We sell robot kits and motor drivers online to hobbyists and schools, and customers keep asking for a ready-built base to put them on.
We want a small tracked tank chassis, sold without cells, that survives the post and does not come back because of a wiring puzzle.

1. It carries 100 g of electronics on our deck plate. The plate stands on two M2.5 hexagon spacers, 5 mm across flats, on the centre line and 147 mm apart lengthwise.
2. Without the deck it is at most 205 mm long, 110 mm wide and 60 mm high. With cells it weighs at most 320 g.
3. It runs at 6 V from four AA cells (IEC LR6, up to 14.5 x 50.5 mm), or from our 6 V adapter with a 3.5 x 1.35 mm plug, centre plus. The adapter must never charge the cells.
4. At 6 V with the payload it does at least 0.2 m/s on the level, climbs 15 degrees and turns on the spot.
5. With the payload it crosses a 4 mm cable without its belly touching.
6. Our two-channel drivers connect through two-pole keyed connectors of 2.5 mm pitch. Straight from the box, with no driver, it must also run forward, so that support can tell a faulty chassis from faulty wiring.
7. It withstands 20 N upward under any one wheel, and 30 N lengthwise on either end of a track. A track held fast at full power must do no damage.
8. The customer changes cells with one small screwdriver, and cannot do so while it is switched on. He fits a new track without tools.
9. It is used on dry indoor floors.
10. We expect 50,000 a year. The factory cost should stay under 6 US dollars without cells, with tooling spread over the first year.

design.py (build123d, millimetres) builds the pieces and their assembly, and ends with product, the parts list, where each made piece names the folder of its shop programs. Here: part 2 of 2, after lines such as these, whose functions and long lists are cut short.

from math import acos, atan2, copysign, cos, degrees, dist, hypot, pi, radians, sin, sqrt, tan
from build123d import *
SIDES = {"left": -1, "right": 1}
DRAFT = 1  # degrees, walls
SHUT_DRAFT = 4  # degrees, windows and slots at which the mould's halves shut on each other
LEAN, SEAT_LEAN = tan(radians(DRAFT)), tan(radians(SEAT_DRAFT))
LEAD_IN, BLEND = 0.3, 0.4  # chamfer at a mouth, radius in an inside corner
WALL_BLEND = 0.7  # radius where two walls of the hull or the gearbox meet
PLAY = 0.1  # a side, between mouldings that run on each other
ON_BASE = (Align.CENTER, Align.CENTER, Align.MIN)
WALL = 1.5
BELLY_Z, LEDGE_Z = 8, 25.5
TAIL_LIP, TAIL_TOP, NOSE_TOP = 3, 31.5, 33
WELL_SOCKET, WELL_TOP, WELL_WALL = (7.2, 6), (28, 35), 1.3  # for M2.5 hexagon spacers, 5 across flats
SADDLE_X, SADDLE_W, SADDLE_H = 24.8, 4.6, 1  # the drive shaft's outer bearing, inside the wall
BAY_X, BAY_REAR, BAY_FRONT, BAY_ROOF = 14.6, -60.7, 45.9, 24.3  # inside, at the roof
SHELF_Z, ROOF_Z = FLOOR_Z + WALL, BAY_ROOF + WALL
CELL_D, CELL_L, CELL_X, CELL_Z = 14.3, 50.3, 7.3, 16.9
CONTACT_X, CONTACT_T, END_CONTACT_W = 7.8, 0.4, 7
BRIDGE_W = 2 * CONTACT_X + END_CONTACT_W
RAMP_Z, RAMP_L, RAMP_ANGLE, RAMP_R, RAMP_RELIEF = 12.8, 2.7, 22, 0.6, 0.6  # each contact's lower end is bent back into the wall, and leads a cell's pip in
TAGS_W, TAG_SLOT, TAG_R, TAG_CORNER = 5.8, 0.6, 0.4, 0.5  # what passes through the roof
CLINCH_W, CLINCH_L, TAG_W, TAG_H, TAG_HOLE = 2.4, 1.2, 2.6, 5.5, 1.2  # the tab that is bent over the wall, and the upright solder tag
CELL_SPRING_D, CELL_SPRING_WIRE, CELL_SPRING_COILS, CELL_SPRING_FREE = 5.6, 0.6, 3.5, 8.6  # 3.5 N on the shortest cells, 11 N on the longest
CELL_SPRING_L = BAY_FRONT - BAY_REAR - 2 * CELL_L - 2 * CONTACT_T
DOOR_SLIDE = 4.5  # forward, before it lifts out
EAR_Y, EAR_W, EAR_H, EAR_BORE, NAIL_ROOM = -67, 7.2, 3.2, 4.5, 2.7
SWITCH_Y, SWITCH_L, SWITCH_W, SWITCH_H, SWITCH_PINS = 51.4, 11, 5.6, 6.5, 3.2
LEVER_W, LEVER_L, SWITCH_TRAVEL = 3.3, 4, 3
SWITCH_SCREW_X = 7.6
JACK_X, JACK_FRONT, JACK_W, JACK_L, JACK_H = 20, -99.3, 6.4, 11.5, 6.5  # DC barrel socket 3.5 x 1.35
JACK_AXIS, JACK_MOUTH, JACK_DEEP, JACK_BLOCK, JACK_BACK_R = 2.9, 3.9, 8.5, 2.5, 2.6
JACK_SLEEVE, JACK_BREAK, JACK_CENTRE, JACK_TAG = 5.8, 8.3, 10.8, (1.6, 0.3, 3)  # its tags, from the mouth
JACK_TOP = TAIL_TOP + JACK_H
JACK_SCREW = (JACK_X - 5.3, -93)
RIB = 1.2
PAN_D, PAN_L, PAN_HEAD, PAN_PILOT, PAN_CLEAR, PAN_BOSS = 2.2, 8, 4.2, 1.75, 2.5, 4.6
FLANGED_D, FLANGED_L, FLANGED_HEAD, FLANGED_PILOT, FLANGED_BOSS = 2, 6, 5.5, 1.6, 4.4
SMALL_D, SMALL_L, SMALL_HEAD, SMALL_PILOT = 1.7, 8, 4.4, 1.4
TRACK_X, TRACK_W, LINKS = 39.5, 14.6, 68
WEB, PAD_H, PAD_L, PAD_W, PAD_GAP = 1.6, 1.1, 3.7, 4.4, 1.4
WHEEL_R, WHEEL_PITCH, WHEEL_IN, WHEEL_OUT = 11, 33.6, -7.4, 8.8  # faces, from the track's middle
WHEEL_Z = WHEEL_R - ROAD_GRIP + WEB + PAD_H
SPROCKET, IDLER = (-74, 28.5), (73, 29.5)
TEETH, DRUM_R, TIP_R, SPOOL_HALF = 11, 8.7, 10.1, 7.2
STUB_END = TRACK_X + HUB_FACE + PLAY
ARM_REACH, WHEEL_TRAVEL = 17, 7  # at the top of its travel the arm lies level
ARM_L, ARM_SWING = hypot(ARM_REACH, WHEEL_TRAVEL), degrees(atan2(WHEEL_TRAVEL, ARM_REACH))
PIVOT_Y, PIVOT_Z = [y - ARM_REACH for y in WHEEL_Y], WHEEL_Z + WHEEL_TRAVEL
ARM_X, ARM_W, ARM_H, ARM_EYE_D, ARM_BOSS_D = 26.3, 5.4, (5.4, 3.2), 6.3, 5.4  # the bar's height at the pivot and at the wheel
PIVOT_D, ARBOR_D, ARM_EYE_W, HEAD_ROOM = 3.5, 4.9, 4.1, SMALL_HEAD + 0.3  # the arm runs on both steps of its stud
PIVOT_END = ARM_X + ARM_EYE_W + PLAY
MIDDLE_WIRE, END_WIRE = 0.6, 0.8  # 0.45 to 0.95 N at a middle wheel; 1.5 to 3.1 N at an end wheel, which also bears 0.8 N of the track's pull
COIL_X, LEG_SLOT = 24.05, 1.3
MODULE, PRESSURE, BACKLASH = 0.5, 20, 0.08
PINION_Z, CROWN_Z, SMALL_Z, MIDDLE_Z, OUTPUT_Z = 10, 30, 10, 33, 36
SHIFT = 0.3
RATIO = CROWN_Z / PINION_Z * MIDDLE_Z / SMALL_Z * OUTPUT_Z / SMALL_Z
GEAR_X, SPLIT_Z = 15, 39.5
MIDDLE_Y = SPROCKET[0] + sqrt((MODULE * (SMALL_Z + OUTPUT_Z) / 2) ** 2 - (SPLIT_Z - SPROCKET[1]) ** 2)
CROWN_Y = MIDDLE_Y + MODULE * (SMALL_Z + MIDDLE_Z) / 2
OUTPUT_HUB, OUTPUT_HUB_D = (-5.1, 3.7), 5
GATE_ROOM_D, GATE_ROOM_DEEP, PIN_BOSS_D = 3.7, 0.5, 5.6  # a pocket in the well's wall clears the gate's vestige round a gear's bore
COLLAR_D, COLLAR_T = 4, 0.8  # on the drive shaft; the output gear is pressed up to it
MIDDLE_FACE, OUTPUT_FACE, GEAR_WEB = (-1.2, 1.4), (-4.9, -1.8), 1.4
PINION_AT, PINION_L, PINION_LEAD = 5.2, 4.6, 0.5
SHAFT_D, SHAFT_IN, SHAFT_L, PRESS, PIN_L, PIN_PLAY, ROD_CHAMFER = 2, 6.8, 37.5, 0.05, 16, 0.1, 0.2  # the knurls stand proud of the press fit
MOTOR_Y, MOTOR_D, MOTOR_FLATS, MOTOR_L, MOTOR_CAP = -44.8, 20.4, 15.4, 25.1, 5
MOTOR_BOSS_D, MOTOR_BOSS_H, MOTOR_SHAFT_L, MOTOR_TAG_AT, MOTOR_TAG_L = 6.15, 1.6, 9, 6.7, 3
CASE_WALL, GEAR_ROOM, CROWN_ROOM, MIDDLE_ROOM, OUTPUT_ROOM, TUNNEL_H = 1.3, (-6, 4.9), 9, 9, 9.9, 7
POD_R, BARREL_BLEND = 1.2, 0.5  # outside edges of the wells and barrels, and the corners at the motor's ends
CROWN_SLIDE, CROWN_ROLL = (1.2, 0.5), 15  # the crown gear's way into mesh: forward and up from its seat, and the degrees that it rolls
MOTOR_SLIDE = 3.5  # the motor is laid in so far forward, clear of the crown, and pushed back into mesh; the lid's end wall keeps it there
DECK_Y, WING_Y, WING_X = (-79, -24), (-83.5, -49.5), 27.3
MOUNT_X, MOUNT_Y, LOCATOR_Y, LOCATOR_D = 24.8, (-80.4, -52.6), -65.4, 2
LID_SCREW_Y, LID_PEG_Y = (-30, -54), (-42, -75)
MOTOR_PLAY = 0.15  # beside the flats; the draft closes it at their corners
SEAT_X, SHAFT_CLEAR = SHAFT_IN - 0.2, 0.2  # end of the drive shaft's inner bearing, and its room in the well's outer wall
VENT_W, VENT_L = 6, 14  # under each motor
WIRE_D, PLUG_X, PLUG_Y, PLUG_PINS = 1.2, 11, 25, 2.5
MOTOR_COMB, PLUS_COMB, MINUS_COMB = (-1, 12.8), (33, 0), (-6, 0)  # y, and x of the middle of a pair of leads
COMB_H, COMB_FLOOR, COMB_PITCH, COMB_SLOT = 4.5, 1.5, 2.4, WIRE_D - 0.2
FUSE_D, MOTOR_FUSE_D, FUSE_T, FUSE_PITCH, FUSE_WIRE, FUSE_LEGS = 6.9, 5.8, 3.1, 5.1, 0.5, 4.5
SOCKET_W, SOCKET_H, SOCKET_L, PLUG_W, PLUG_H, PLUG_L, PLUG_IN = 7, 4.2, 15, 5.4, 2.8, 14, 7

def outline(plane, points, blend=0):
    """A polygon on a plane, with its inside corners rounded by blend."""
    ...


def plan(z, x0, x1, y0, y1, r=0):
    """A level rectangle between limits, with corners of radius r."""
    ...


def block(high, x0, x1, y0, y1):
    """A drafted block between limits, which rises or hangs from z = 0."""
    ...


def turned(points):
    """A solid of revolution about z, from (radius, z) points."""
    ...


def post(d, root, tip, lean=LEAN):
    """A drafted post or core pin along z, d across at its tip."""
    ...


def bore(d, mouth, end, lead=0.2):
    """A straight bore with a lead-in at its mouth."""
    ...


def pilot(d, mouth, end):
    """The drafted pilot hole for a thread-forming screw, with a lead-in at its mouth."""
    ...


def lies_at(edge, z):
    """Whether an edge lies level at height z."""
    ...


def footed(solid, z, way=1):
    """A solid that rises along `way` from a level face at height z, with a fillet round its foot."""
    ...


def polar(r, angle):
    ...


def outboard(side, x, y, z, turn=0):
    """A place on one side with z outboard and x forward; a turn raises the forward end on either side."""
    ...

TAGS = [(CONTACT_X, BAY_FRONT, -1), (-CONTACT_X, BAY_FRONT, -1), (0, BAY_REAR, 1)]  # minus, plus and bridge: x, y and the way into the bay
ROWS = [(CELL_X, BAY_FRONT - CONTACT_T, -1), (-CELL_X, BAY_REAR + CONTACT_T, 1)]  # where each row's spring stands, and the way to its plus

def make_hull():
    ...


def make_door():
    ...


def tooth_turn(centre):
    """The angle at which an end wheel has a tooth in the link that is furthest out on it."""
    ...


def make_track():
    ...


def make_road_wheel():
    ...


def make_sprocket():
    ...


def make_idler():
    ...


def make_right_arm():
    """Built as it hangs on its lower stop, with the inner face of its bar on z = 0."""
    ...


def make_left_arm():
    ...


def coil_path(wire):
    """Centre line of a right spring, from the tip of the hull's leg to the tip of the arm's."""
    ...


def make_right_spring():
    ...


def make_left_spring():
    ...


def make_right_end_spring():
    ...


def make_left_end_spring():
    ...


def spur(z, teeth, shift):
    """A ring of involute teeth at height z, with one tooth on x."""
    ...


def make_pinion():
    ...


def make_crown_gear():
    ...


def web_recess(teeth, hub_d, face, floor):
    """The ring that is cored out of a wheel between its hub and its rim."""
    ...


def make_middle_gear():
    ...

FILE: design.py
def make_output_gear():
    (low, high), (inner, outer) = OUTPUT_FACE, OUTPUT_HUB
    with BuildPart() as gear:
        extrude(spur(low, OUTPUT_Z, -SHIFT), high - low, dir=(0, 0, 1))
        add([post(OUTPUT_HUB_D, high, outer, SEAT_LEAN), post(OUTPUT_HUB_D, low, inner)])
        add([web_recess(OUTPUT_Z, OUTPUT_HUB_D, face, (low + high + way * GEAR_WEB) / 2) for face, way in ((low, -1), (high, 1))], mode=Mode.SUBTRACT)
        add(bore(SHAFT_D - PRESS, outer, inner), mode=Mode.SUBTRACT)
    return gear.part


def rod(length):
    with BuildPart() as pin:
        Cylinder(SHAFT_D / 2, length, align=ON_BASE)
        chamfer(pin.edges().filter_by(GeomType.CIRCLE), ROD_CHAMFER)
    return pin.part


def shaft_profile():
    """The drive shaft's radius along its length."""
    r, rim, collar = SHAFT_D / 2, COLLAR_D / 2, GEAR_X + OUTPUT_HUB[1] - SHAFT_IN
    return [(0, 0), (r - ROD_CHAMFER, 0), (r, ROD_CHAMFER), (r, collar), (rim, collar), (rim, collar + COLLAR_T), (r, collar + COLLAR_T),
            (r, SHAFT_L - ROD_CHAMFER), (r - ROD_CHAMFER, SHAFT_L), (0, SHAFT_L)]


def make_drive_shaft():
    """Hardened, and knurled under the output gear and under the sprocket."""
    with BuildPart() as shaft:
        revolve(outline(Plane.XZ, shaft_profile()), Axis.Z)
    return shaft.part


def meshed(centre, teeth, turn, other, other_teeth):
    """The turn at which the gear about `other` meshes with the one about `centre`."""
    between = degrees(atan2(other[1] - centre[1], other[0] - centre[0]))
    return between + 180 + (teeth * (between - turn) - 180) / other_teeth


MIDDLE_TURN = meshed((CROWN_Y, SPLIT_Z), SMALL_Z, 0, (MIDDLE_Y, SPLIT_Z), MIDDLE_Z)
OUTPUT_TURN = meshed((MIDDLE_Y, SPLIT_Z), SMALL_Z, MIDDLE_TURN, SPROCKET, OUTPUT_Z)

# ---------------------------------------------------------------- gearbox; both halves are built about their joint face

MOTOR_ROOM = (MOTOR_Y - 0.2, MOTOR_Y + MOTOR_L + 0.2)
GEAR_ROOM_Y = (SPROCKET[0] - OUTPUT_ROOM - 0.2, MOTOR_ROOM[0] - CASE_WALL)
PIN_X = GEAR_X + sum(GEAR_ROOM) / 2 - PIN_L / 2
OUTPUT_DROP = SPLIT_Z - SPROCKET[1]
TONGUE_W = SHAFT_D + PIN_PLAY + 2 * OUTPUT_DROP * LEAN - 0.1
SLOT_PAD_FOOT = -OUTPUT_DROP - SADDLE_W / 2


def slot_pad_face(z):
    """The x, z of the pad round the drive shaft's slot in the case's outer wall; it leans out from the wall, for the mould to shut on."""
    return GEAR_X + GEAR_ROOM[1] + CASE_WALL + (z - SLOT_PAD_FOOT) * tan(radians(SHUT_DRAFT)), z


def motor_barrel(way, grow=0):
    """The right motor's barrel in the lid (way 1) or its cradle in the case (way -1): the room inside, or grown by a wall. The cradle is open to the front."""
    flat, front = MOTOR_FLATS / 2 + MOTOR_PLAY + grow, MOTOR_ROOM[1] + (grow if way > 0 else CASE_WALL)
    with BuildPart() as barrel:
        add(block(way * 14, GEAR_X - flat, GEAR_X + flat, MOTOR_ROOM[0] - grow, front))
        with Locations((GEAR_X, MOTOR_Y, 0)):
            Cylinder(MOTOR_D / 2 + 0.05 + grow, 4 * MOTOR_L, rotation=(90, 0, 0), mode=Mode.INTERSECT)
        for end in (0, -1) if way > 0 else (0,):
            fillet([edge for edge in barrel.faces().sort_by(Axis.Y)[end].edges() if not lies_at(edge, 0)], POD_R if grow else BARREL_BLEND)
        if way < 0:
            split(bisect_by=Plane((0, front, 0), z_dir=(0, *polar(-1, -SHUT_DRAFT))))
    return barrel.part


def u_slot(centre, r, lean, high):
    """A side view that is round at the bottom about its centre, and opens upward at an angle."""
    (u, v), rise, at = polar(r, -lean), high * tan(radians(lean)), Vector(centre)
    with BuildSketch() as slot:
        with BuildLine():
            ThreePointArc(at + (-u, v), at + (0, -r), at + (u, v))
            Polyline(at + (u, v), at + (u + rise, v + high), at + (-u - rise, v + high), at + (-u, v))
        make_face()
    return slot.sketch


def gear_well(way, grow=0):
    """The right gear well in the lid (way 1) or the case (way -1): the room inside, or grown by a wall."""
    front, high = GEAR_ROOM_Y[1] + grow, TUNNEL_H + grow
    with BuildSketch(Plane.YZ) as side_view:
        with Locations((CROWN_Y, 0)):
            Circle(CROWN_ROOM + grow)
        tunnel = [(CROWN_Y, -high), (front + way * high * LEAN, -high), (front - way * high * LEAN, high), (CROWN_Y, high)]
        Polygon(*tunnel, align=None)
        if way > 0:
            with Locations((MIDDLE_Y, 0)):
                Circle(MIDDLE_ROOM + grow)
        else:
            add(u_slot((SPROCKET[0], -OUTPUT_DROP), OUTPUT_ROOM + grow, DRAFT, 2 * OUTPUT_ROOM + OUTPUT_DROP))
        corner, *creases = side_view.vertices().filter_by(lambda v: way * v.Y > 1 and v.X > MIDDLE_Y and way * v.Y < OUTPUT_DROP).sort_by(Axis.X, reverse=True)
        fillet(creases, CASE_WALL + WALL_BLEND - grow)
        fillet(side_view.vertices().sort_by_distance(corner)[0], POD_R + grow)
    with BuildPart() as well:
        add(block(way * 24, GEAR_X + GEAR_ROOM[0] - grow, GEAR_X + GEAR_ROOM[1] + grow, GEAR_ROOM_Y[0] - 3, front + 1))
        extrude(side_view.sketch, WING_X, mode=Mode.INTERSECT)
        for side in (0, -1):
            fillet([edge for edge in well.faces().sort_by(Axis.X)[side].edges() if not lies_at(edge, 0)], POD_R if grow else WALL_BLEND)
    return well.part


def gearbox_room(way):
    """What the right train takes out of one half: wells, seats for motor and pins, in the lid a notch for the terminals, and in the case the shaft's slots and a vent."""
    with BuildPart() as room:
        add([motor_barrel(way), gear_well(way)])
        with Locations((GEAR_X, MOTOR_Y - MOTOR_BOSS_H / 2, 0)):
            Cylinder(MOTOR_BOSS_D / 2 + 0.01, 2 * MOTOR_BOSS_H, rotation=(90, 0, 0))
        for y, wall, out in ((CROWN_Y, GEAR_ROOM[1], 1), (MIDDLE_Y, GEAR_ROOM[0], -1)):
            with Locations(outboard(1, PIN_X - PLAY, y, 0)):
                Cylinder(SHAFT_D / 2 + 0.01, PIN_L + 2 * PLAY, align=ON_BASE)
            with Locations(outboard(1, GEAR_X + wall, y, 0)):
                Cylinder(GATE_ROOM_D / 2, 2 * GATE_ROOM_DEEP)
        flat = MOTOR_FLATS / 2 + MOTOR_PLAY
        if way > 0:
            notch = MOTOR_BOSS_D / 2 + 0.5  # for the rear bearing and the terminals
            extrude(plan(0, GEAR_X - notch, GEAR_X + notch, MOTOR_ROOM[1] - 2, MOTOR_ROOM[1] + 3), MOTOR_TAG_AT + 1.5, taper=SHUT_DRAFT)
            mouths = [(GEAR_X - flat + BARREL_BLEND, GEAR_X + flat - BARREL_BLEND, sum(MOTOR_ROOM) / 2, MOTOR_ROOM[1])]
        else:
            axle, under = (SPROCKET[0], -OUTPUT_DROP), -CASE_WALL - 1
            with BuildPart():  # the outer slot ends on the leaning face of its pad, and runs on through the wing
                extrude(Plane.YZ.offset(GEAR_X) * u_slot(axle, SHAFT_D / 2 + SHAFT_CLEAR, DRAFT, OUTPUT_DROP + 1), WING_X)
                extrude(outline(Plane.XZ, [(0, 0), (WING_X + 1, 0), (WING_X + 0.5, under), slot_pad_face(under), slot_pad_face(SLOT_PAD_FOOT), (0, SLOT_PAD_FOOT)]),
                        -2 * SPROCKET[0], both=True, mode=Mode.INTERSECT)
            extrude(Plane.YZ.offset(SEAT_X) * u_slot(axle, (SHAFT_D + PIN_PLAY) / 2, DRAFT, OUTPUT_DROP + 1), GEAR_X - SEAT_X)
            middle = sum(MOTOR_ROOM) / 2
            extrude(plan(0, GEAR_X - VENT_W / 2, GEAR_X + VENT_W / 2, middle - VENT_L / 2, middle + VENT_L / 2), -MOTOR_D / 2 - 2 * CASE_WALL, taper=SHUT_DRAFT)
            mouths = [(GEAR_X + GEAR_ROOM[0], GEAR_X + GEAR_ROOM[1], *GEAR_ROOM_Y), (GEAR_X - flat, GEAR_X + flat, MOTOR_ROOM[0], MOTOR_ROOM[1] + CASE_WALL),
                      (PIN_X, PIN_X + PIN_L, CROWN_Y - SHAFT_D / 2, CROWN_Y + SHAFT_D / 2), (GEAR_X, WING_X, SPROCKET[0] - TONGUE_W / 2 - 0.35, SPROCKET[0] + TONGUE_W / 2 + 0.35)]
        for x0, x1, y0, y1 in mouths:  # lead-ins for the gears, the motor, the crown's pin and the lid's tongue
            extrude(plan(0, x0 - LEAD_IN, x1 + LEAD_IN, y0 - LEAD_IN, y1 + LEAD_IN), way * 2 * LEAD_IN, taper=45)
    return room.part


def gearbox_half(way):
    """The right side of the lid or the case, with its flange and the bosses round the pins' ends."""
    pods = [motor_barrel(way, CASE_WALL), gear_well(way, CASE_WALL)]
    with BuildSketch() as flange:
        add(plan(0, 0, GEAR_X, *DECK_Y))
        add(plan(0, GEAR_X, WING_X, *WING_Y, 2))
        if way > 0:
            add(plan(0, GEAR_X + GEAR_ROOM[0] - CASE_WALL, GEAR_X + GEAR_ROOM[1] + CASE_WALL, GEAR_ROOM_Y[0] - CASE_WALL, MIDDLE_Y))
    with BuildPart() as half:
        add([footed(pod, way * CASE_WALL, way) for pod in pods])
        extrude(flange.sketch, way * 2 * CASE_WALL, mode=Mode.INTERSECT)
        extrude(flange.sketch, way * CASE_WALL)
        add(pods)
        with BuildSketch(Plane.YZ.offset(PIN_X - RIB)):
            with Locations((CROWN_Y, 0), (MIDDLE_Y, 0)):
                Circle(PIN_BOSS_D / 2)
            split(bisect_by=Plane.XZ, keep=Keep.BOTTOM if way > 0 else Keep.TOP)
        extrude(amount=PIN_L + 2 * RIB)
        if way < 0:  # rib for the drive shaft's inner bearing, whose blind end takes the shaft's thrust, and the pad round its outer slot
            rear, front = SPROCKET[0] - SADDLE_W / 2 - 0.3, SPROCKET[0] + SADDLE_W / 2 + 0.3
            add(block(SLOT_PAD_FOOT, SEAT_X - CASE_WALL, WING_X, rear, front).split(Plane((slot_pad_face(0)[0], 0, 0), z_dir=(-1, 0, tan(radians(SHUT_DRAFT))))))
        add(gearbox_room(way), mode=Mode.SUBTRACT)
        with Locations(*[(MOUNT_X, y) for y in MOUNT_Y]):
            Cylinder(PAN_CLEAR / 2, 2 * CASE_WALL, mode=Mode.SUBTRACT)
    return half.part


def make_gearbox_case():
    with BuildPart() as case:
        add(gearbox_half(-1))
        with Locations((MOUNT_X, LOCATOR_Y)):
            Cylinder(LOCATOR_D / 2 + 0.05, 2 * CASE_WALL, mode=Mode.SUBTRACT)
        mirror(about=Plane.YZ)
        with Locations(*[(0, y) for y in LID_SCREW_Y]):
            add(post(PAN_BOSS, 0, -PAN_L - 0.6))
            add(pilot(PAN_PILOT, 0, 0.5 - PAN_L), mode=Mode.SUBTRACT)
        with Locations(*[(0, y) for y in LID_PEG_Y]):
            Cylinder(LOCATOR_D / 2 + 0.05, 2 * CASE_WALL, mode=Mode.SUBTRACT)
    return case.part


def make_gearbox_lid():
    long = OUTPUT_DROP - (SHAFT_D + PIN_PLAY) / 2
    with BuildPart() as lid:
        inner, outer = [block(-long, x0, x1, SPROCKET[0] - TONGUE_W / 2, SPROCKET[0] + TONGUE_W / 2) for x0, x1 in ((SHAFT_IN, GEAR_X + GEAR_ROOM[0]), (GEAR_X + GEAR_ROOM[1], WING_X - 1))]
        add(footed(outer, 0, -1))
        split(bisect_by=Plane.YZ.offset(GEAR_X + GEAR_ROOM[1]))
        add([gearbox_half(1), inner])  # the two tongues hold the shaft down in its seats
        mirror(about=Plane.YZ)
        with Locations(*[(0, y) for y in LID_SCREW_Y]):
            Cylinder(PAN_CLEAR / 2, 2 * CASE_WALL, mode=Mode.SUBTRACT)
        with Locations(*[(0, y) for y in LID_PEG_Y]):
            add(post(LOCATOR_D - 0.3, 0, -2, 0.07))
    return lid.part


# ---------------------------------------------------------------- cell contacts: flat on z = 0, y up from the cells' axis

CONTACT_TOP, CONTACT_KNEE = BAY_ROOF - CELL_Z, RAMP_Z - CELL_Z
TAG_BEND, TAG_TOP = CONTACT_TOP + WALL - TAG_R, CONTACT_TOP + WALL + TAG_H  # where the tab starts to bend over the wall, and the solder tag's end
CLINCH_FLAT = pi / 2 * (TAG_R + CONTACT_T / 2) + CLINCH_L
TAG_X, TAG_EYE = (TAGS_W - TAG_W) / 2, TAG_TOP - TAG_W / 2


def contact(width, solder_tag, fitted=True):
    """A contact with its tab bent back over the bay's end wall, or still straight, as it is stamped."""
    left, right = -TAGS_W / 2, CLINCH_W - TAGS_W / 2 if solder_tag else TAGS_W / 2
    with BuildPart() as plate:
        with BuildSketch():
            add(plan(0, -width / 2, width / 2, CONTACT_KNEE, CONTACT_TOP))
            add(plan(0, left, right, 0, TAG_BEND if fitted else TAG_BEND + CLINCH_FLAT))
            if width > END_CONTACT_W:  # a ramp for each row of cells; the door's ear slides between them
                add(plan(0, END_CONTACT_W - width / 2, width / 2 - END_CONTACT_W, CONTACT_KNEE, CONTACT_KNEE + RAMP_RELIEF), mode=Mode.SUBTRACT)
            if solder_tag:
                add(plan(0, TAG_X - TAG_W / 2, TAG_X + TAG_W / 2, 0, TAG_TOP, TAG_CORNER))
                with Locations((TAG_X, TAG_EYE)):
                    Circle(TAG_HOLE / 2, mode=Mode.SUBTRACT)
        extrude(amount=CONTACT_T)
        bends = [(CONTACT_KNEE, RAMP_R, RAMP_ANGLE, RAMP_L), (TAG_BEND, TAG_R, -90, CLINCH_L)]
        for y, radius, angle, long in bends if fitted else bends[:1]:
            axis = Axis((0, y, -radius), (copysign(1, angle), 0, 0))
            for edge in plate.faces().filter_by_position(Axis.Y, y - 0.01, y + 0.01):
                revolve(edge, axis, abs(angle))
                extrude(edge.rotate(axis, abs(angle)), long)
    return plate.part


def make_end_contact():
    return contact(END_CONTACT_W, solder_tag=True)


def make_bridge_contact():
    return contact(BRIDGE_W, solder_tag=False)


def make_cell_spring():
    with BuildPart() as spring:
        Cylinder(CELL_SPRING_D / 2, CELL_SPRING_L, align=ON_BASE)
        Cylinder(CELL_SPRING_D / 2 - CELL_SPRING_WIRE, CELL_SPRING_L, align=ON_BASE, mode=Mode.SUBTRACT)
    return spring.part


# ---------------------------------------------------------------- bought parts


def make_cell():
    r, shoulder = CELL_D / 2, CELL_L - 1.2
    return turned([(0, 0), (r - 0.4, 0), (r, 0.5), (r, shoulder - 0.5), (r - 0.4, shoulder), (2.55, shoulder), (2.55, CELL_L), (0, CELL_L)])


def make_motor():
    with BuildPart() as motor:
        for top, length, less in ((0, MOTOR_L - MOTOR_CAP, 0), (MOTOR_CAP - MOTOR_L, MOTOR_CAP, 0.4)):  # can and end cap
            with BuildSketch(Plane.XY.offset(top)):
                Circle((MOTOR_D - less) / 2)
                Rectangle(MOTOR_FLATS - less, 2 * MOTOR_D, mode=Mode.INTERSECT)
            extrude(amount=-length)
        fillet(motor.faces().sort_by(Axis.Z)[-1].edges(), 0.6)
        Cylinder(MOTOR_BOSS_D / 2, MOTOR_BOSS_H, align=ON_BASE)
        Cylinder(SHAFT_D / 2 + 0.02, 2 * MOTOR_BOSS_H + 2, mode=Mode.SUBTRACT)
        with Locations((0, 0, -MOTOR_L)):
            Cylinder(MOTOR_BOSS_D / 2, MOTOR_TAG_L)  # rear bearing
            with GridLocations(0, 2 * MOTOR_TAG_AT, 1, 2):
                Box(2, 0.4, 2 * MOTOR_TAG_L)  # terminals
    return motor.part


def make_motor_shaft():
    with BuildPart() as shaft:
        with Locations((0, 0, -2.5)):
            add(rod(MOTOR_SHAFT_L + 2.5))
    return shaft.part


def make_capacitor():
    with BuildPart() as capacitor:
        Cylinder(2, 1.6)
        Cylinder(0.25, 2 * MOTOR_TAG_AT - 0.4, rotation=(90, 0, 0))
    return capacitor.part


def make_switch_body():
    """Its face lies on z = 0, its pins point up."""
    with BuildPart() as body:
        Box(SWITCH_L, SWITCH_W, SWITCH_H, align=ON_BASE)
        Box(LEVER_W + SWITCH_TRAVEL, LEVER_W + 0.2, 4, mode=Mode.SUBTRACT)
        with Locations((0, 0, SWITCH_H)), GridLocations(SWITCH_PINS, 0, 3, 1):
            Box(1, 0.4, 3, align=ON_BASE)
    return body.part


def make_switch_lever():
    with BuildPart() as lever:
        with Locations((0, 0, -LEVER_L)):
            Box(LEVER_W, LEVER_W, LEVER_L + 1.95, align=ON_BASE)
            with GridLocations(0.8, 0, 3, 1):  # grip
                Box(0.25, LEVER_W, 0.4, mode=Mode.SUBTRACT)
    return lever.part


def make_jack_body():
    """Its mouth lies on y = 0, its underside on z = 0."""
    with BuildPart() as body:
        extrude(plan(0, -JACK_W / 2, JACK_W / 2, 0, JACK_BLOCK), JACK_H)
        extrude(plan(JACK_AXIS, -JACK_W / 2, JACK_W / 2, 0, JACK_L), JACK_H - JACK_AXIS)
        with Locations(Location((0, 0, JACK_AXIS), (-90, 0, 0))):
            Cylinder(JACK_BACK_R, JACK_L, align=ON_BASE)
            Cylinder(JACK_MOUTH / 2, JACK_DEEP, align=ON_BASE, mode=Mode.SUBTRACT)
        add(make_jack_metal(), mode=Mode.SUBTRACT)
    return body.part


def make_jack_metal():
    wide, thick, long = JACK_TAG
    with BuildPart() as metal:
        with Locations(Location((0, 1, JACK_AXIS), (-90, 0, 0))):
            Cylinder(0.65, JACK_DEEP - 1, align=ON_BASE)  # centre pin
        with Locations((0, JACK_SLEEVE, JACK_H), (0, JACK_CENTRE, JACK_H)):
            Box(wide, thick, long, align=ON_BASE)
        with Locations((JACK_W / 2 + 0.1, JACK_BREAK, JACK_H)):
            Box(thick, wide, 2 * long)
    return metal.part


def disc_fuse(d, legs):
    """A disc with its middle on z = 0 and two legs of these lengths below it; the first leg is on the z axis."""
    with BuildPart() as fuse:
        with Locations((0, FUSE_PITCH / 2)):
            Cylinder(d / 2, FUSE_T, rotation=(0, 90, 0))
        fillet(fuse.edges().filter_by(GeomType.CIRCLE), 0.8)
        for y, long in zip((0, FUSE_PITCH), legs):
            with Locations((0, y, -long)):
                Cylinder(FUSE_WIRE / 2, long, align=ON_BASE)
    return fuse.part


FUSE_Z = CELL_Z + TAG_EYE + FUSE_LEGS + 1


def make_fuse():
    """Its short leg is soldered to the plus tag and its long leg to the switch."""
    return disc_fuse(FUSE_D, (FUSE_LEGS + 2, FUSE_Z - SHELF_Z - SWITCH_H - 0.5))


def make_motor_fuse():
    return disc_fuse(MOTOR_FUSE_D, (FUSE_LEGS + 2, FUSE_LEGS + 2))


def keyed(wide, high):
    """Section of the two-pole connector; its bevelled corners key it."""
    return outline(Plane.XZ, [(-wide / 2, -high / 2), (wide / 2, -high / 2), (wide / 2, high / 2 - 0.7), (wide / 2 - 0.7, high / 2), (0.7 - wide / 2, high / 2), (-wide / 2, high / 2 - 0.7)])


def make_lead_socket():
    with BuildPart() as socket:
        extrude(keyed(SOCKET_W, SOCKET_H), SOCKET_L, dir=(0, 1, 0))
        extrude(keyed(PLUG_W, PLUG_H), PLUG_IN, dir=(0, 1, 0), mode=Mode.SUBTRACT)
    return socket.part


def make_lead_plug():
    with BuildPart() as plug:
        extrude(keyed(PLUG_W, PLUG_H), PLUG_L, dir=(0, 1, 0))
    return plug.part


def tapping_screw(d, length, head):
    """A screw from the profile of its head, with a cross recess."""
    r, top = d / 2, head[-1][1]
    with BuildPart() as screw:
        revolve(outline(Plane.XZ, [(0, -length), (0.2, -length), (r, 0.8 * d - length), (r, 0), *head, (0, top)]), Axis.Z)
        with PolarLocations(0, 2, 0, 180):
            add(extrude(outline(Plane.XZ, [(-r, top), (-0.3, top - r), (0.3, top - r), (r, top)]), 0.22, both=True, mode=Mode.PRIVATE), mode=Mode.SUBTRACT)
    return screw.part


def make_pan_screw():
    return tapping_screw(PAN_D, PAN_L, [(PAN_HEAD / 2, 0), (PAN_HEAD / 2, 1.06), (1.4, 1.83)])


def make_flanged_screw():
    return tapping_screw(FLANGED_D, FLANGED_L, [(FLANGED_HEAD / 2, 0), (FLANGED_HEAD / 2, 0.4), (1.8, 0.45), (1.7, 1.1), (1.2, 1.6)])


def make_small_screw():
    return tapping_screw(SMALL_D, SMALL_L, [(SMALL_HEAD / 2, 0), (SMALL_HEAD / 2, 0.35), (1.5, 0.4), (1.4, 0.85), (1, 1.2)])


def make_gear_pin():
    return rod(PIN_L)


def motor_place(side, ahead=0):
    """On a motor's axis, with z along its shaft and x inboard: the left motor lies the other way up."""
    return Plane((side * GEAR_X, MOTOR_Y - ahead, SPLIT_Z), x_dir=(-side, 0, 0), z_dir=(0, -1, 0)).location


def bay_place(x, y, way):
    """On a row of cells, with z along the bay and y up."""
    return Plane((x, y, CELL_Z), x_dir=(-way, 0, 0), z_dir=(0, way, 0)).location


if __name__ == "__main__":
    both = list(SIDES.values())
    stations = [(side, y) for side in both for y in PIVOT_Y]
    plug_z = ROOF_Z + SOCKET_H / 2
    terminal_y, terminal_z = MOTOR_Y + MOTOR_L + MOTOR_TAG_L, SPLIT_Z + MOTOR_TAG_AT
    motor_fuse_at = Vector(GEAR_X - FUSE_LEGS - 1, terminal_y - 0.5, terminal_z + 0.2 + FUSE_WIRE / 2)
    on_switch, on_tag_y = Vector(-SWITCH_PINS - 0.3, SWITCH_Y - 0.2 - FUSE_WIRE / 2), BAY_FRONT + FUSE_WIRE / 2  # where the fuse's legs lie
    fuse_turn = degrees(acos((on_switch.Y - on_tag_y) / FUSE_PITCH))
    on_tag = on_switch - polar(FUSE_PITCH, 90 - fuse_turn)
    end_pivots, middle_pivots = PIVOT_Y[::3], PIVOT_Y[1:3]
    track, road_wheel, sprocket, idler = make_track(), make_road_wheel(), make_sprocket(), make_idler()
    left_arm, right_arm, left_spring, right_spring = make_left_arm(), make_right_arm(), make_left_spring(), make_right_spring()
    left_end_spring, right_end_spring, motor_fuse = make_left_end_spring(), make_right_end_spring(), make_motor_fuse()
    pinion, crown_gear, middle_gear, output_gear = make_pinion(), make_crown_gear(), make_middle_gear(), make_output_gear()
    drive_shaft, gear_pin, motor, motor_shaft, capacitor = make_drive_shaft(), make_gear_pin(), make_motor(), make_motor_shaft(), make_capacitor()
    end_contact, cell_spring, cell, lead_socket, lead_plug = make_end_contact(), make_cell_spring(), make_cell(), make_lead_socket(), make_lead_plug()
    pan_screw, flanged_screw, small_screw = make_pan_screw(), make_flanged_screw(), make_small_screw()

    assembly = Compound(children=[
        Location((0, 0, 0)) * make_hull(),  # Hull-1
        Location((0, 0, BELLY_Z)) * make_door(),  # Battery door-1
        Location((0, EAR_Y, BELLY_Z + EAR_H - RIB), (180, 0, 0)) * pan_screw,  # Door screw-1
        *[outboard(1, side * TRACK_X, 0, 0) * track for side in both],  # Track
        *[outboard(side, TRACK_X, y + ARM_REACH, WHEEL_Z) * road_wheel for side, y in stations],  # Road wheel
        *[outboard(side, STUB_END, y + ARM_REACH, WHEEL_Z) * flanged_screw for side, y in stations],  # Wheel screw
        *[outboard(-1, ARM_X, y, PIVOT_Z) * left_arm for y in PIVOT_Y],  # Left arm
        *[outboard(1, ARM_X, y, PIVOT_Z) * right_arm for y in PIVOT_Y],  # Right arm
        *[outboard(-1, COIL_X, y, PIVOT_Z) * left_spring for y in middle_pivots],  # Left arm spring
        *[outboard(1, COIL_X, y, PIVOT_Z) * right_spring for y in middle_pivots],  # Right arm spring
        *[outboard(-1, COIL_X, y, PIVOT_Z) * left_end_spring for y in end_pivots],  # Left end spring
        *[outboard(1, COIL_X, y, PIVOT_Z) * right_end_spring for y in end_pivots],  # Right end spring
        *[outboard(side, PIVOT_END, y, PIVOT_Z) * small_screw for side, y in stations],  # Arm screw
        *[outboard(side, TRACK_X, *IDLER, tooth_turn(IDLER)) * idler for side in both],  # Idler
        *[outboard(side, STUB_END, *IDLER) * flanged_screw for side in both],  # Idler screw
        *[outboard(side, TRACK_X, *SPROCKET, tooth_turn(SPROCKET)) * sprocket for side in both],  # Sprocket
        *[outboard(side, SHAFT_IN, *SPROCKET) * drive_shaft for side in both],  # Drive shaft
        *[outboard(side, GEAR_X, *SPROCKET, OUTPUT_TURN) * output_gear for side in both],  # Output gear
        *[outboard(side, GEAR_X, MIDDLE_Y, SPLIT_Z, MIDDLE_TURN) * middle_gear for side in both],  # Middle gear
        *[outboard(side, GEAR_X, CROWN_Y, SPLIT_Z) * crown_gear for side in both],  # Crown gear
        *[outboard(side, PIN_X, y, SPLIT_Z) * gear_pin for y in (MIDDLE_Y, CROWN_Y) for side in both],  # Gear pin
        *[motor_place(side) * motor for side in both],  # Motor
        *[motor_place(side) * motor_shaft for side in both],  # Motor shaft
        *[motor_place(side, PINION_AT) * Location((0, 0, 0), 180 / PINION_Z) * pinion for side in both],  # Pinion
        *[motor_place(side, 0.4 - MOTOR_L - MOTOR_TAG_L) * capacitor for side in both],  # Capacitor
        *[Location((side * motor_fuse_at.X, motor_fuse_at.Y, motor_fuse_at.Z), (0, -side * 90, 0)) * motor_fuse for side in both],  # Motor fuse
        Location((0, 0, SPLIT_Z)) * make_gearbox_case(),  # Gearbox case-1
        Location((0, 0, SPLIT_Z)) * make_gearbox_lid(),  # Gearbox lid-1
        *[Location((0, y, SPLIT_Z + CASE_WALL)) * pan_screw for y in LID_SCREW_Y],  # Lid screw
        *[Location((side * MOUNT_X, y, SPLIT_Z + CASE_WALL)) * pan_screw for side in both for y in MOUNT_Y],  # Gearbox screw
        *[bay_place(*tag) * end_contact for tag in TAGS[:2]],  # End contact
        bay_place(*TAGS[2]) * make_bridge_contact(),  # Bridge contact-1
        *[bay_place(*row) * cell_spring for row in ROWS],  # Cell spring
        *[bay_place(x, y + way * (CELL_SPRING_L + k * CELL_L), way) * cell for x, y, way in ROWS for k in range(2)],  # AA cell
        Location((on_tag.X, on_tag.Y, FUSE_Z), -fuse_turn) * make_fuse(),  # Fuse-1
        Location((0, SWITCH_Y, SHELF_Z)) * make_switch_body(),  # Switch-1
        Location((SWITCH_TRAVEL / 2, SWITCH_Y, SHELF_Z)) * make_switch_lever(),  # Switch lever-1
        *[Location((side * SWITCH_SCREW_X, SWITCH_Y, SHELF_Z + SWITCH_H)) * flanged_screw for side in both],  # Switch screw
        Location((JACK_X, JACK_FRONT, TAIL_TOP)) * make_jack_body(),  # DC socket-1
        Location((JACK_X, JACK_FRONT, TAIL_TOP)) * make_jack_metal(),  # DC socket metal-1
        Location((*JACK_SCREW, JACK_TOP)) * flanged_screw,  # Socket screw-1
        *[Location((side * PLUG_X, PLUG_Y, plug_z), 180) * lead_socket for side in both],  # Supply connector
        *[Location((side * PLUG_X, PLUG_Y - PLUG_IN, plug_z)) * lead_plug for side in both],  # Motor plug
    ])

    def made(name, material, finish):
        return {name: {"folder": name.lower().replace(" ", "_"), "material": material, "finish": finish}}

    def flanged(finish, d=FLANGED_D, length=FLANGED_L, grams=0.25):
        thread = {"male": True, "d": d, "pitch": -round(0.45 * d, 2), "from": [0, 0, 0], "to": [0, 0, -length]}
        return {"bought": f"washer-head thread-forming screw PWA {d} x {length}, cross recess", "material": "steel", "finish": finish, "grams": grams, "threads": [thread]}

    def lead(colour, *points):
        return {"d": WIRE_D, "finish": f"{colour} plastic", "through": [["hull", list(at), list(way)] for at, way in points]}

    def comb_slot(comb, side, way):
        return side * comb[1] - way * COMB_PITCH / 2, comb[0], ROOF_Z + COMB_FLOOR + WIRE_D / 2

    def supply_lead(colour, side, way, comb, heading, *start):
        """From its solder through a comb, and in a loop to the back of a supply connector."""
        x, end = side * PLUG_X - way * PLUG_PINS / 2, PLUG_Y - SOCKET_L
        loop = [((x, end - 2, plug_z + 12), BACK), ((x, end - 8, plug_z + 6), DOWN)] if heading == BACK else [((x / 2, end - 7, plug_z + 2), (side, 1, 0))]
        return lead(colour, *start, (comb_slot(comb, 1, -side), heading), *loop, ((x, end, plug_z), AHEAD))

    def motor_lead(colour, side, way, *start):
        """From a motor's terminal or fuse through the comb, and in a loop to the back of its plug."""
        x, outer, end, z = side * PLUG_X - way * PLUG_PINS / 2, side * 22 - way * PLUG_PINS / 2, PLUG_Y - PLUG_IN + PLUG_L, plug_z + way
        return lead(colour, *start, (comb_slot(MOTOR_COMB, side, way), AHEAD), ((outer, PLUG_Y, z + 8), AHEAD),
                    ((outer, end + 17, z + 12), AHEAD), (((outer + x) / 2, end + 23, z + 10), (-side, 0, -0.5)), ((x, end + 17, z + 6), (0, -1, -0.4)), ((x, end, plug_z), BACK))

    def from_socket(tag_x, tag_y, x):
        """The way from one of the DC socket's tags forward between the motors."""
        return (((JACK_X + tag_x, JACK_FRONT + tag_y, jack_z), (-0.7, 0.2, 0.7)), ((x + 1, SPROCKET[0] + 2 * x - 1, jack_z + 6), (-0.4, 1, 0)),
                ((x, MOTOR_Y, jack_z + 5), AHEAD), ((x, terminal_y - 4, jack_z + 4), AHEAD))

    def spring(name, k):
        """The copy and the wire of the spring at an arm."""
        return (f"{name.title()} arm spring-{k - 1}", MIDDLE_WIRE) if k in (2, 3) else (f"{name.title()} end spring-{1 + k // 4}", END_WIRE)

    def leg_tip(wire, end, side, y):
        tip = coil_path(wire) @ end
        return [side * (COIL_X + tip.Z), y + tip.X, PIVOT_Z + tip.Y]

    def drive(ahead, turn=0):
        tracks = {f"{name} track": degrees((ahead + side * TRACK_X * radians(turn)) / (DRUM_R + WEB / 2)) for name, side in SIDES.items()}
        return {"roll": ahead, **tracks}

    BLACK, PAN = "#2b2b2c plastic", {"bought": f"TAPPING {PAN_D}x{PAN_L}", "finish": "zinc steel"}
    MOTOR = f"small brushed DC motor 130, 6 V, 11500 rpm, 0.8 A stalled, with knurled shaft that ends {MOTOR_SHAFT_L} mm from the can's face"
    SWITCH, JACK = "slide switch SPDT, 11 x 5.6, 3 mm travel, 30 V 3 A", "DC barrel socket 3.5 x 1.35 with break contact and solder tags, 12 V 2 A"
    ROLL, UP, DOWN, AHEAD, BACK = [-1, 0, 0], (0, 0, 1), (0, 0, -1), (0, 1, 0), (0, -1, 0)
    numbered = [(name, side, n) for n, (name, side) in enumerate(SIDES.items(), 1)]
    # each station: side's name, side, side's number, place from the front, copy number, pivot
    arms = [(name, side, n, k, 4 * (n - 1) + k, y) for name, side, n in numbered for k, y in enumerate(PIVOT_Y, 1)]
    pin_z, jack_z, eye_z = SHELF_Z + SWITCH_H + 3, JACK_TOP + JACK_TAG[2], CELL_Z + TAG_EYE

    product = {
        "name": "Tracked RC tank chassis",
        "yearly": 50000,
        "pieces": {
            **made("Hull", "ABS", BLACK), **made("Battery door", "ABS", BLACK),
            **made("Gearbox case", "ABS", BLACK), **made("Gearbox lid", "ABS", BLACK),
            **made("Track", "rubber NR", "black rubber"), **made("Road wheel", "ABS", BLACK),
            **made("Sprocket", "acetal (POM)", BLACK), **made("Idler", "acetal (POM)", BLACK),
            **made("Left arm", "acetal (POM)", BLACK), **made("Right arm", "acetal (POM)", BLACK),
            **made("Left arm spring", "stainless spring steel 301", "stainless steel"), **made("Right arm spring", "stainless spring steel 301", "stainless steel"),
            **made("Left end spring", "stainless spring steel 301", "stainless steel"), **made("Right end spring", "stainless spring steel 301", "stainless steel"),
            **made("Pinion", "acetal (POM)", "white plastic"), **made("Crown gear", "PA6", "white plastic"),
            **made("Middle gear", "acetal (POM)", "white plastic"), **made("Output gear", "PA6", "white plastic"),
            **made("Drive shaft", "bolt steel 23MnB4", "nickel"),
            **made("End contact", "brass C260", "nickel"), **made("Bridge contact", "brass C260", "nickel"),
            **made("Cell spring", "spring steel", "nickel"),
            "Gear pin": {"bought": f"ISO2338 {SHAFT_D}x{PIN_L}"},
            "Motor": {"bought": MOTOR, "material": "steel", "finish": "zinc steel", "grams": 16.6},
            "Motor shaft": {"bought": MOTOR, "material": "steel", "finish": "steel", "grams": 0.3},
            "Capacitor": {"bought": "ceramic disc capacitor 100 nF 50 V", "material": "ceramic", "finish": "#c8873c plastic", "grams": 0.1},
            "AA cell": {"bought": "CELL AA", "grams": 23},
            "Fuse": {"bought": "resettable PTC fuse, radial, 16 V, holds 0.75 A, trips at 1.3 A", "material": "epoxy", "finish": "#d9a520 plastic", "grams": 0.2},
            "Motor fuse": {"bought": "resettable PTC fuse, radial, 60 V, holds 0.25 A, trips at 0.5 A", "material": "epoxy", "finish": "#d9a520 plastic", "grams": 0.15},
            "Switch": {"bought": SWITCH, "material": "steel", "finish": "blackened steel", "grams": 1.1},
            "Switch lever": {"bought": SWITCH, "material": "pom", "finish": "#f0402a plastic", "grams": 0.1},
            "DC socket": {"bought": JACK, "material": "pbt", "finish": "black plastic", "grams": 0.45},
            "DC socket metal": {"bought": JACK, "material": "brass, nickel-plated", "finish": "nickel", "grams": 0.11},
            "Supply connector": {"bought": "two-pole keyed cable connector, pitch 2.5, socket, 3 A", "material": "PA6", "finish": "black plastic", "grams": 0.4},
            "Motor plug": {"bought": "two-pole keyed cable connector, pitch 2.5, plug, 3 A", "material": "PA6", "finish": "black plastic", "grams": 0.3},
            "Door screw": {**PAN, "finish": "blackened steel"}, "Lid screw": PAN, "Gearbox screw": PAN, "Arm screw": flanged("zinc steel", SMALL_D, SMALL_L, 0.18),
            "Wheel screw": flanged("blackened steel"), "Idler screw": flanged("blackened steel"),
            "Switch screw": flanged("zinc steel"), "Socket screw": flanged("zinc steel"),
        },
        "bodies": {
            "hull": ["Hull-1"],
            "switch lever": ["Switch lever-1"],
            **{f"{name} sprocket": [f"Sprocket-{n}", f"Drive shaft-{n}", f"Output gear-{n}"] for name, _, n in numbered},
            **{f"{name} middle gear": [f"Middle gear-{n}"] for name, _, n in numbered},
            **{f"{name} crown gear": [f"Crown gear-{n}"] for name, _, n in numbered},
            **{f"{name} rotor": [f"Motor shaft-{n}", f"Pinion-{n}"] for name, _, n in numbered},
            **{f"{name} idler": [f"Idler-{n}"] for name, _, n in numbered},
            **{f"{name} arm {k}": [f"{name.title()} arm-{k}", f"Wheel screw-{copy}"] for name, _, _, k, copy, _ in arms},
            **{f"{name} wheel {k}": [f"Road wheel-{copy}"] for name, _, _, k, copy, _ in arms},
        },
        "joins": [
            *[[f"{hub}-{n}", f"{shaft}-{n}", "press"] for n in (1, 2) for hub, shaft in (("Sprocket", "Drive shaft"), ("Output gear", "Drive shaft"), ("Pinion", "Motor shaft"))],
            *[[f"{part}-{n}", f"Motor-{n}", "solder"] for part in ("Capacitor", "Motor fuse") for n in (1, 2)],
            *[[plate, "Hull-1", "stake"] for plate in ("End contact-1", "End contact-2", "Bridge contact-1")],  # each has its tab bent over the end wall
            ["Cell spring-1", "End contact-1", "solder"], ["Cell spring-2", "Bridge contact-1", "solder"], ["Fuse-1", "End contact-2", "solder"], ["Fuse-1", "Switch-1", "solder"],
            *[[f"Motor plug-{n}", f"Supply connector-{n}", "press"] for n in (1, 2)],  # plugged and parted by hand
            *[[f"Supply connector-{n}", "Hull-1", "rests"] for n in (1, 2)],  # it lies on the roof and hangs on its leads
        ],
        "joints": [
            *[{"name": f"{name} track", "type": "hinge", "on": "hull", "moves": f"{name} sprocket", "at": [side * TRACK_X, *SPROCKET], "axis": ROLL} for name, side, _ in numbered],
            *[{"name": f"{name} {gear}", "type": "hinge", "on": "hull", "moves": f"{name} {gear}", "at": [side * GEAR_X, y, SPLIT_Z], "axis": ROLL}
              for name, side, _ in numbered for gear, y in (("middle gear", MIDDLE_Y), ("crown gear", CROWN_Y))],
            *[{"name": f"{name} motor", "type": "hinge", "on": "hull", "moves": f"{name} rotor", "at": [side * GEAR_X, MOTOR_Y, SPLIT_Z], "axis": [0, side, 0]} for name, side, _ in numbered],
            *[{"name": f"{name} idler", "type": "hinge", "on": "hull", "moves": f"{name} idler", "at": [side * TRACK_X, *IDLER], "axis": ROLL} for name, side, _ in numbered],
            *[{"name": f"{name} arm {k}", "type": "hinge", "on": "hull", "moves": f"{name} arm {k}", "at": [side * (ARM_X + ARM_EYE_W / 2), y, PIVOT_Z], "axis": [1, 0, 0], "range": [0, ARM_SWING]}
              for name, side, _, k, _, y in arms],
            *[{"name": f"{name} wheel {k}", "type": "hinge", "on": f"{name} arm {k}", "moves": f"{name} wheel {k}", "at": [side * TRACK_X, y + ARM_REACH, WHEEL_Z], "axis": ROLL}
              for name, side, _, k, _, y in arms],
            {"name": "switch", "type": "slide", "on": "hull", "moves": "switch lever", "at": [SWITCH_TRAVEL / 2, SWITCH_Y, SHELF_Z], "axis": [-1, 0, 0], "range": [0, SWITCH_TRAVEL]},
        ],
        "stops": [{"joint": f"{name} arm {k}", "at": at, "between": [f"{name.title()} arm-{k}", "Hull-1"]} for name, _, _, k, _, _ in arms for at in (0, ARM_SWING)],
        "couples": [
            *[couple for name, _, n in numbered for couple in (
                {"follows": f"{name} middle gear", "drive": f"{name} track", "ratio": -OUTPUT_Z / SMALL_Z, "between": [f"Middle gear-{n}", f"Output gear-{n}"]},
                {"follows": f"{name} crown gear", "drive": f"{name} middle gear", "ratio": -MIDDLE_Z / SMALL_Z, "between": [f"Crown gear-{n}", f"Middle gear-{n}"]},
                {"follows": f"{name} motor", "drive": f"{name} crown gear", "ratio": CROWN_Z / PINION_Z, "between": [f"Pinion-{n}", f"Crown gear-{n}"]},
                {"follows": f"{name} idler", "drive": f"{name} track", "between": [f"Idler-{n}", f"Sprocket-{n}"], "belt": f"Track-{n}"})],
            *[{"follows": f"{name} wheel {k}", "drive": f"{name} track", "between": [f"Road wheel-{copy}", f"Sprocket-{n}"], "belt": f"Track-{n}"} for name, _, n, k, copy, _ in arms],
        ],
        "springs": [
            *[{"copy": copy, "from": ["hull", leg_tip(wire, 0, side, y)], "to": [f"{name} arm {k}", leg_tip(wire, 1, side, y)]}
              for name, side, _, k, _, y in arms for copy, wire in [spring(name, k)]],
            *[{"copy": f"Cell spring-{k}", "from": ["hull", [x, y, CELL_Z]], "to": ["hull", [x, y + way * CELL_SPRING_L, CELL_Z]]} for k, (x, y, way) in enumerate(ROWS, 1)],
        ],
        # a motor gives 0.8 mN m running and 3.6 stalled, and the three stages pass on 70% of it; unloaded, the tracks run at 0.32 m/s
        # the peak is that of motor and gearing at 6 V; from cells, which sag, and through the motor's fuse, a track stalls at about 0.07 N m
        "drives": [{"joint": f"{name} track", "by": [f"Motor-{n}", f"Motor shaft-{n}"], "rated": 0.02, "peak": 0.09, "speed": round(11500 * 6 / RATIO)} for name, _, n in numbered],
        "tools": [{"on": "Hull-1", "at": [0, 0, max(WELL_TOP)], "payload_kg": 0.1}],
        "carries": [{"on": ["Hull-1"], "newtons": 1}],
        "rolls": {"along": AHEAD, "wheels": []},
        # Supply: one rail, 6 V from four AA cells in series, 0.5 A running and 1.1 A with both motors stalled; wire 26 AWG, connectors and switch 3 A, socket 2 A.
        # Cells' plus -> fuse (against a short) -> slide switch (the stop) -> two supply connectors -> motor plugs -> motor fuses -> motors, each with 100 nF
        # -> socket's sleeve -> its break contact -> cells' minus.
        # Red goes to the upper terminal of each motor, so they turn against each other and, plugged together, both tracks run forward.
        # To steer and reverse, the buyer's two H-bridges go between connectors and plugs; the chassis has no board, brake or sensor.
        # The DC socket takes a 6 V adapter, centre plus, ahead of the switch. Its plug opens the break contact and parts the cells, so they are never charged.
        "cables": [
            *[supply_lead("red", side, 1, PLUS_COMB, BACK, ((0, SWITCH_Y, pin_z), UP), ((side * 0.6 + 1, SWITCH_Y + 0.5, eye_z), UP),
                          ((side * 0.8 + 1, BAY_FRONT - 1, eye_z + 6), BACK), ((side * 1.2, PLUS_COMB[0] + 5, eye_z + 2), (0, -1, -1))) for side in both],
            *[supply_lead("black", side, -1, MINUS_COMB, AHEAD, *from_socket(0, JACK_SLEEVE, side * WIRE_D / 2 - WIRE_D)) for side in both],
            *[motor_lead("red", side, 1, ((side * (motor_fuse_at.X + FUSE_LEGS + 2), motor_fuse_at.Y + FUSE_PITCH, motor_fuse_at.Z), (side, 0.5, -1))) for side in both],
            *[motor_lead("black", side, -1, ((side * GEAR_X, terminal_y, SPLIT_Z - MOTOR_TAG_AT), AHEAD)) for side in both],
            lead("red", *from_socket(0, JACK_CENTRE, WIRE_D), ((0, PLUG_Y, jack_z + 2), AHEAD), ((-1.5, SWITCH_Y - 3, eye_z + 10), AHEAD),
                 ((-1.5, SWITCH_Y + 4, eye_z), DOWN), ((-SWITCH_PINS, SWITCH_Y, pin_z), (-0.3, -0.6, -1))),
            lead("black", *from_socket(JACK_W / 2, JACK_BREAK, 2 * WIRE_D), ((5, PLUG_Y, jack_z), AHEAD), ((CONTACT_X + TAG_X, BAY_FRONT - CONTACT_T, eye_z), AHEAD)),
        ],
        "order": [
            {"put": ["Hull-1"]},
            {"group": "minus contact", "steps": [{"put": ["End contact-1"]}, {"put": ["Cell spring-1"], "from": BACK, "travel": 10}]},
            {"group": "bridge", "steps": [{"put": ["Bridge contact-1"]}, {"put": ["Cell spring-2"], "from": AHEAD, "travel": 10}]},
            *[{"put": [plate], "from": DOWN, "travel": 30} for plate in ("@minus contact", "End contact-2", "@bridge")],
            {"put": ["Switch-1", "Switch lever-1"], "from": UP, "travel": 45},
            {"put": ["DC socket-1", "DC socket metal-1"], "from": UP, "travel": 20},
            {"put": ["Switch screw-1", "Switch screw-2", "Socket screw-1"], "from": UP, "travel": 40},
            {"put": ["Fuse-1"], "from": UP, "travel": 30},
            *[{"put": copies, "from": [side, 0, 0], "travel": 30} for name, side, n in numbered for copies in (
                [spring(name, k)[0] for k in range(1, 5)],
                [f"{name.title()} arm-{k}" for k in range(1, 5)],  # each takes its spring's leg while turned down, and winds it as it is turned up and its peg pushed into the slot
                [f"Arm screw-{4 * n - k}" for k in range(4)],
                [f"Road wheel-{4 * n - k}" for k in range(4)] + [f"Idler-{n}"],
                [f"Wheel screw-{4 * n - k}" for k in range(4)] + [f"Idler screw-{n}"])],
            *[step for name, side, n in numbered for step in (
                {"group": f"{name} motor", "steps": [
                    {"put": [f"Motor-{n}", f"Motor shaft-{n}"]},
                    {"put": [f"Pinion-{n}"], "from": BACK, "travel": 12},
                    {"put": [f"Capacitor-{n}"], "from": AHEAD, "travel": 8},
                    {"put": [f"Motor fuse-{n}"], "from": UP, "travel": 8}]},
                {"group": f"{name} axle", "steps": [  # both are pressed on while the shaft's collar lies on an anvil
                    {"put": [f"Drive shaft-{n}"]},
                    {"put": [f"Sprocket-{n}"], "from": [side, 0, 0], "travel": 20},
                    {"put": [f"Output gear-{n}"], "from": [-side, 0, 0], "travel": 20}]},
                *[{"group": f"{name} {gear.lower()}", "steps": [{"put": [f"{gear}-{n}"]}, {"put": [f"Gear pin-{pin}"], "from": [mouth, 0, 0], "travel": 20}]}
                  for gear, pin, mouth in (("Middle gear", n, side), ("Crown gear", n + 2, -side))])],
            {"group": "gearbox", "steps": [  # greased, and laid in one by one
                {"put": ["Gearbox case-1"]},
                *[step for name in SIDES for step in (
                    *[{"put": [f"@{name} {part}"], "from": UP, "travel": 30} for part in ("axle", "middle gear")],
                    # the crown gear comes down ahead of its place, goes back between the middle gear's teeth, and rolls on them down into its seat
                    {"put": [f"@{name} crown gear"], "turn": {"at": [0, CROWN_Y - MODULE * SMALL_Z / 2, SPLIT_Z], "axis": [1, 0, 0], "angle": CROWN_ROLL},
                     "path": [[0, *CROWN_SLIDE], [0, 0, 30]]},
                    # the motor comes down clear of the crown, and slides back in its open cradle, so that the pinion goes endwise between the crown's teeth
                    {"put": [f"@{name} motor"], "path": [[0, MOTOR_SLIDE, 0], [0, 0, 30]]})],
                {"put": ["Gearbox lid-1"], "from": UP, "travel": 25},
                {"put": ["Lid screw-1", "Lid screw-2"], "from": UP, "travel": 25}]},
            {"put": ["@gearbox"], "from": UP, "travel": 35},
            {"put": [f"Gearbox screw-{k}" for k in range(1, 5)], "from": UP, "travel": 25},
            {"put": ["Track-1", "Track-2"], "in_place": "opened"},  # endless, and stretched over the wheels
            *[{"group": f"{name} lead", "steps": [{"put": [f"Supply connector-{n}"]}, {"put": [f"Motor plug-{n}"], "from": AHEAD, "travel": 10}]} for name, _, n in numbered],
            *[{"put": [f"@{name} lead"], "from": UP, "travel": 30} for name in SIDES],
            *[{"put": [f"AA cell-{k}"], "from": DOWN, "travel": 25} for k in range(1, 5)],
            {"put": ["Battery door-1"], "path": [[0, DOOR_SLIDE, 0], [0, 0, -15]]},
            {"put": ["Door screw-1"], "from": DOWN, "travel": 15},
        ],
        "show": [
            {"move": {"switch": SWITCH_TRAVEL}, "seconds": 0.4},
            *[{"move": {**drive(k * WHEEL_PITCH), **{f"{name} arm {place}": ARM_SWING * (place == k) for name in SIDES for place in range(1, 5)}}, "seconds": 0.5, "steady": True} for k in range(1, 6)],
            {"move": drive(5 * WHEEL_PITCH, 90), "seconds": 1.1},
            {"move": drive(5 * WHEEL_PITCH), "seconds": 1.1},
            {"move": drive(0), "seconds": 1.4},
        ],
        "spec": {"size": [97, 185, 50], "grams": 258, "volts": 6,
                 "loads": [{"on": "Road wheel-5", "newtons": 20, "way": UP}, {"on": "Idler-2", "newtons": 30, "way": BACK}, {"on": "Sprocket-2", "newtons": 30, "way": AHEAD},
                           {"joint": "right track", "newton_metres": 0.09}]},
    }
    for plate in ("End contact", "Bridge contact"):
        product["pieces"][plate]["set"] = True
